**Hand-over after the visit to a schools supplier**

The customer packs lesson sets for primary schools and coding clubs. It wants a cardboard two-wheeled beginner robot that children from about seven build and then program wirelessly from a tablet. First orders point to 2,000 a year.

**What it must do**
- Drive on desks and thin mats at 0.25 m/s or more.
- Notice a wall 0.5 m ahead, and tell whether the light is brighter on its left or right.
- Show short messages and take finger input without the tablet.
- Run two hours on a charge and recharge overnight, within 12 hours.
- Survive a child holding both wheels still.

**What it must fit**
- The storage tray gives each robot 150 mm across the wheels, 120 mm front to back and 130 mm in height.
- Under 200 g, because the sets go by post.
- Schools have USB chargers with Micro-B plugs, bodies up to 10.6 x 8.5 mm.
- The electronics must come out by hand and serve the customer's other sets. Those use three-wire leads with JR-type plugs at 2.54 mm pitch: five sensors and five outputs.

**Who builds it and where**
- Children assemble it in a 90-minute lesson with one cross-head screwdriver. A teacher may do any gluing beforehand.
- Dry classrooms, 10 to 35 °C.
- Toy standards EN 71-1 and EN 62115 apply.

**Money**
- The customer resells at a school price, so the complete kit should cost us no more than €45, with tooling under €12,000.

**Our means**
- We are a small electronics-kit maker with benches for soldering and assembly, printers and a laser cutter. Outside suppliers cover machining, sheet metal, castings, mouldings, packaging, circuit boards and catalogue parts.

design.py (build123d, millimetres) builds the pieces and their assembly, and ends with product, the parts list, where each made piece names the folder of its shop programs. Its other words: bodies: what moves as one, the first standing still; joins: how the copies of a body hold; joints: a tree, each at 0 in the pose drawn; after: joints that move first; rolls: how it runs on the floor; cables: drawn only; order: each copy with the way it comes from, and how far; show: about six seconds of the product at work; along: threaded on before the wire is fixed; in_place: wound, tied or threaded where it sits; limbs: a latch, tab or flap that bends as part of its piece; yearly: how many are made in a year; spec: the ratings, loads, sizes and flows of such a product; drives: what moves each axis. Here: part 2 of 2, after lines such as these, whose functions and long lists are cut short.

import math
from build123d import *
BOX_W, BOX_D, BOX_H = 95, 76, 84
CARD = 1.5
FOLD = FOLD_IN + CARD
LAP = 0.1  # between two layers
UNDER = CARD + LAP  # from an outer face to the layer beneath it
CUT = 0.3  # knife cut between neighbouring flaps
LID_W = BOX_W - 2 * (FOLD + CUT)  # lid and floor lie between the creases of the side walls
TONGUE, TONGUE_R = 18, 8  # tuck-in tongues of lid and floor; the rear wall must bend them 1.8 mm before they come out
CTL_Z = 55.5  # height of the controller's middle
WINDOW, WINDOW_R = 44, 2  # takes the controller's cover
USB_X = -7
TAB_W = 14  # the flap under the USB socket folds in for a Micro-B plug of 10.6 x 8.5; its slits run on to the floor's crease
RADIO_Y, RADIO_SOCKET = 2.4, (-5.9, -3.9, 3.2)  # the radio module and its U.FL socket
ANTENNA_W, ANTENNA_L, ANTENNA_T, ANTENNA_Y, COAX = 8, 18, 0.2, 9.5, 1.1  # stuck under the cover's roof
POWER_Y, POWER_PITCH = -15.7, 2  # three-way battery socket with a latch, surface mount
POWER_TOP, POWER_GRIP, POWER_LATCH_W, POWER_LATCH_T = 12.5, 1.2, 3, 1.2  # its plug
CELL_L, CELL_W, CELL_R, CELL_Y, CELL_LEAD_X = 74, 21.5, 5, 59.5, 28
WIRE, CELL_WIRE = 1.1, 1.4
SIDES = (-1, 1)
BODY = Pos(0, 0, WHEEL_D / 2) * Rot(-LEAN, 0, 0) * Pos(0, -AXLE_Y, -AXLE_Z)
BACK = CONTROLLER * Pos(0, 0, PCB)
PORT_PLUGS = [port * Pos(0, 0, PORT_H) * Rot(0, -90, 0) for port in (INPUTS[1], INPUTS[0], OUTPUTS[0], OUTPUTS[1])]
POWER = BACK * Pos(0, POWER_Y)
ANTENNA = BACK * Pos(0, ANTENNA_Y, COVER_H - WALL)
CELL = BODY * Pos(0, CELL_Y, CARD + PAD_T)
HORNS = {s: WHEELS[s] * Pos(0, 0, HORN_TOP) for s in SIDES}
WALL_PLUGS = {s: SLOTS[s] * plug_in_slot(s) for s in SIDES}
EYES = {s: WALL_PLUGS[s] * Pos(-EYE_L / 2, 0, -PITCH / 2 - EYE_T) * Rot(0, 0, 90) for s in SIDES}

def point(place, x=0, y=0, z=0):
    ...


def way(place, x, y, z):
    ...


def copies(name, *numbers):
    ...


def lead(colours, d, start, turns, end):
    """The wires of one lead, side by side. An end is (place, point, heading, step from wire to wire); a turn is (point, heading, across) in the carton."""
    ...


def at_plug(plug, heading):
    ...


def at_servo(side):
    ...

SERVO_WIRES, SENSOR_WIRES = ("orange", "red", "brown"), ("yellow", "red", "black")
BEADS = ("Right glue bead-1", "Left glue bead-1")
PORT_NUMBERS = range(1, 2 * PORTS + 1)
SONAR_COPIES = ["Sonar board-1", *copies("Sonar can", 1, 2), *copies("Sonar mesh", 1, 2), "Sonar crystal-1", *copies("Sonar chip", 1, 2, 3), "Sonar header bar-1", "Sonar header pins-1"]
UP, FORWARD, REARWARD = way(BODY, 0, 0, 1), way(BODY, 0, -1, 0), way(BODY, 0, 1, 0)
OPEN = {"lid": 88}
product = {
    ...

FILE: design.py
    "joins": [
        ["Glide-1", "Box-1", "glue"], ["Cell pad-1", "Box-1", "glue"],  # the carton's own seam is glued too
        ["Cell-1", "Cell pad-1", "glue"],  # one half of the pad is stuck to the cell, which peels off by its hooks and loops
        ["Antenna-1", "Controller cover-1", "glue"], ["Screen polariser-1", "Screen glass-1", "glue"],
        ["Controller cover-1", "Controller board-1", "glue"], ["Controller cover-1", "Box-1", "snap"],  # the wings give, not the card
        ["Screen glass-1", "Controller board-1", "glue"],  # the glass is taped; only its tail is soldered
        *[[copy, "Controller board-1", "solder"] for copy in ("Screen glass-1", "Lamp-1", "Button-1", "Button-2", "Power switch-1", "Sonar socket-1", "Battery socket-1",
                                                              *copies("Port header pins", *PORT_NUMBERS))],
        *[[f"Port header pins-{n}", f"Port header bar-{n}", "press"] for n in PORT_NUMBERS],
        # Plugs hold on their pins by spring contacts and come off by hand
        ["Battery plug-1", "Battery socket-1", "press"], ["Sonar header pins-1", "Sonar socket-1", "press"],
        *[[f"Lead plug-{n}", f"Port header pins-{port}", "press"] for n, port in enumerate((2, 1, 6, 7), 1)],
        *[join for n, bead in enumerate(BEADS, 1) for join in (
            [bead, "Box-1", "glue"], [f"Lead plug-{n + 4}", bead, "glue"], [f"Light header pins-{n}", f"Lead plug-{n + 4}", "press"],
            [f"Light header pins-{n}", f"Light sensor board-{n}", "solder"], [f"Photoresistor-{n}", f"Light sensor board-{n}", "solder"])],
    ],
    "joints": [{"name": name, "type": "hinge", "on": "body", "moves": name, "at": point(HORNS[s]), "axis": [1, 0, 0]} for name, s in (("right wheel", -1), ("left wheel", 1))],
    # The tail lifts at 0.5 g, more than card wheels grip on a hard floor; on a mat the controller must ramp a reversal over 0.2 s
    "drives": [{"joint": name, "by": [f"Servo case-{n}", f"Servo output-{n}"], "rated": 0.043, "peak": 0.13, "speed": 660} for n, name in enumerate(("right wheel", "left wheel"), 1)],
    "rolls": {"along": [0, -1, 0], "wheels": [["right wheel", *copies("Wheel disc", 1, 2)], ["left wheel", *copies("Wheel disc", 3, 4)]]},
    # Lid and flaps fold on creases and don't spring back; the lid opens further with the ultrasonic module unplugged
    "limbs": [
        {"name": "charging flap", "of": "Box-1", "box": [[USB_X - TAB_W / 2, -LAP, FOLD], [USB_X + TAB_W / 2, CARD + LAP, CTL_Z - WINDOW / 2 + LAP]],
         "at": point(BODY, USB_X, CARD / 2, FOLD), "axis": [-1, 0, 0], "range": [0, 85]},
        *[{"name": name, "of": "Box-1", "box": [[min(s * (BOX_W / 2 - FOLD), 0), FOLD, BOX_H - FOLD - 1], [max(s * (BOX_W / 2 - FOLD), 0), BOX_D - UNDER - FOLD - CUT / 2, BOX_H - CARD - LAP / 2]],
           "at": point(BODY, s * (BOX_W / 2 - FOLD), 0, BOX_H - UNDER - CARD / 2), "axis": way(BODY, 0, s, 0), "range": [0, 85], "after": OPEN} for name, s in (("right dust flap", -1), ("left dust flap", 1))],
        {"name": "lid", "of": "Box-1", "box": [[-LID_W / 2 - LAP, FOLD, BOX_H - TONGUE - LAP], [LID_W / 2 + LAP, BOX_D - CARD - LAP / 2, BOX_H + 1]],
         "at": point(BODY, 0, FOLD, BOX_H - CARD), "axis": [1, 0, 0], "range": [0, OPEN["lid"]]}],
    # Rails: the cell gives 3.7 V, 4 A lasting, through a 3 A socket and a resettable fuse that holds 2.6 A; 0.14 ohm in all.
    # The robot draws 0.75 A as it runs, and 2.3 A while both servos start or stall (2.55 A near the end of the charge).
    # An MT3608 makes 5 V, 1.3 A for all ten three-pin ports. They have one pin-out (signal, 5 V, ground), and each input divides
    # its signal by 0.6, so swapped leads do no harm. An AP2112K makes 3.3 V, 0.6 A from the cell or from USB for the ESP32,
    # the screen, the lamp and the ultrasonic module; a supervisor stops the step-up while the cell sags under 3.08 V.
    # USB charges the cell with 0.28 A while its thermistor reads 3 to 44 C. The slide switch cuts the drives and the 3.3 V.
    # Right servo: output 1; left servo: output 2; 0.6 A each at stall, the drivers are inside the servos.
    # Left light sensor: input 1; right light sensor: input 2; 5 mA each at most. The ultrasonic module sits in its port, without a lead.
    # There is no stop button
    # The leads are longer than drawn, and their spare length lies loose in the carton
    "cables": [
        *lead(SENSOR_WIRES, WIRE, at_plug(PORT_PLUGS[0], 1), [
            ((-21, 31, 56), (-1, 0, -3), (0, 1, 0)), ((-27, 16, 42), (0, -4, -1), (-4, 0, -3))], at_plug(WALL_PLUGS[-1], -1)),
        *lead(SENSOR_WIRES, WIRE, at_plug(PORT_PLUGS[1], 1), [
            ((-8, 32, 70), (4, 2, -1), (0, 0, 1)), ((16, 34, 52), (3, -1, -2), (1, 0, 2)), ((26, 17, 42), (0, -4, -1), (-3, 0, 4))], at_plug(WALL_PLUGS[1], -1)),
        *lead(SERVO_WIRES, WIRE, at_servo(-1), [
            ((-25, 11, 6), (1, 0, 0), (0, 1, 0)), ((-17, 15, 16), (0, 2, 5), (0, 5, -2)), ((-10, 45, 46), (3, 3, 4), (0, 4, -3)), ((10, 46, 68), (2, -1, 1), (1, 0, -2))], at_plug(PORT_PLUGS[2], -1)),
        *lead(SERVO_WIRES, WIRE, at_servo(1), [
            ((25, 11, 6), (-1, 0, 0), (0, -1, 0)), ((17, 15, 16), (0, 2, 5), (0, -5, 2)), ((31, 38, 42), (1, 1, 3), (0, -3, 1)), ((26, 35, 61), (-2, -2, 1), (0, -1, -2))], at_plug(PORT_PLUGS[3], -1)),
        *lead(("black", "white", "red"), CELL_WIRE, (CELL, (CELL_LEAD_X, 0, CELL_W - 1), (0, 0, 1), (POWER_PITCH, 0, 0)), [
            ((16, 46, 35), (-1, -1, 0), (1, -1, 0)), ((3, 27, 37), (-1, -3, 0), (1, 0, 0))], (POWER, (0, 0, POWER_TOP), (0, 0, -1), (-POWER_PITCH, 0, 0))),
        {"d": COAX, "finish": "grey plastic", "through": [
            ["body", point(ANTENNA, 0, COAX, -ANTENNA_T - COAX / 2), UP], ["body", point(BACK, -3, 16, 8.5), way(BACK, -0.6, 0, -0.8)],
            ["body", point(BACK, RADIO_SOCKET[0], 9, RADIO_SOCKET[2] + COAX), way(BACK, 0, -1, 0)], ["body", point(BACK, *RADIO_SOCKET), way(BACK, 0, -0.96, -0.28)]]},
    ],
    # Lid and dust flaps stand open until the end. The leads are drawn out through the window and plugged in there, in plain sight,
    # before the controller goes in. The lamp, the switches and the ports are reflowed with the board's other parts
    "order": [
        {"put": ["Box-1"]},
        *[step for n, s in enumerate(SIDES, 1) for step in (
            {"put": [f"Lead plug-{n + 4}"], "path": [way(WALL_PLUGS[s], 20, 0, 0), [-s * 10, 0, 0], way(BODY, 0, 0, 60)]},
            {"put": [BEADS[n - 1]], "in_place": "poured"},
            {"put": [f"Servo case-{n}", f"Servo output-{n}"], "path": [[-s * 35, 0, 0], way(BODY, 0, 10, 0), way(BODY, 0, 0, 100)]},
            {"put": [f"Servo plate-{n}"], "from": [s, 0, 0], "travel": 15},
            {"put": copies("Servo screw", 2 * n - 1, 2 * n), "from": [s, 0, 0], "travel": 15})],
        {"put": ["Glide-1"], "from": way(BODY, 0, 0, -1), "travel": 10},
        {"put": ["Cell pad-1"], "from": UP, "travel": 100},
        {"put": ["Cell-1"], "from": UP, "travel": 100},
        {"group": "cover", "steps": [{"put": ["Controller cover-1"]}, {"put": ["Antenna-1"], "from": FORWARD, "travel": 20}]},
        {"group": "controller", "steps": [
            {"put": ["Controller board-1"]},
            {"put": ["Lamp-1"], "from": FORWARD, "travel": 10},
            *[{"put": [f"Button-{n}", f"Button plunger-{n}"], "from": REARWARD, "travel": 10} for n in (1, 2)],
            {"put": ["Power switch-1", "Power slider-1"], "from": REARWARD, "travel": 10},
            {"put": ["Sonar socket-1", "Battery socket-1"], "from": REARWARD, "travel": 15},
            *[{"put": [f"Port header bar-{n}", f"Port header pins-{n}"], "from": REARWARD, "travel": 15} for n in PORT_NUMBERS],
            {"put": ["Screen glass-1", "Screen polariser-1"], "from": FORWARD, "travel": 10},
            {"put": ["@cover"], "from": REARWARD, "travel": 20},
            {"put": [*copies("Lead plug", 1, 2, 3, 4), "Battery plug-1"], "from": REARWARD, "travel": 15}]},
        {"put": ["@controller"], "from": FORWARD, "travel": 30},
        *[step for n, s in enumerate(SIDES, 1) for step in (
            {"put": [f"Servo horn-{n}"], "from": [s, 0, 0], "travel": 10},
            {"put": [f"Horn screw-{n}"], "from": [s, 0, 0], "travel": 10},
            {"put": [f"Wheel disc-{2 * n - 1}"], "from": [s, 0, 0], "travel": 10},
            {"put": [f"Wheel disc-{2 * n}"], "from": [s, 0, 0], "travel": 10},
            {"put": copies("Wheel screw", 2 * n - 1, 2 * n), "from": [s, 0, 0], "travel": 15},
            {"group": f"light sensor {n}", "steps": [
                {"put": [f"Light sensor board-{n}"]},
                {"put": [f"Photoresistor-{n}"], "from": way(EYES[s], 0, 0, 1), "travel": 10},
                {"put": [f"Light header bar-{n}", f"Light header pins-{n}"], "from": way(EYES[s], 0, 0, 1), "travel": 10}]},
            {"put": [f"@light sensor {n}"], "from": way(WALL_PLUGS[s], -1, 0, 0), "travel": 15})],
        {"put": SONAR_COPIES, "from": UP, "travel": 15},
    ],
    "show": [{"move": {"roll": 300}, "seconds": 2}, {"light": True, "seconds": 1}, {"move": {"roll": 100}, "seconds": 1.5}, {"move": {"roll": 300}, "seconds": 1.5}],
    "spec": {"grams": 160, "volts": 3.7, "watts": 2.8, "run_hours": 2},
}
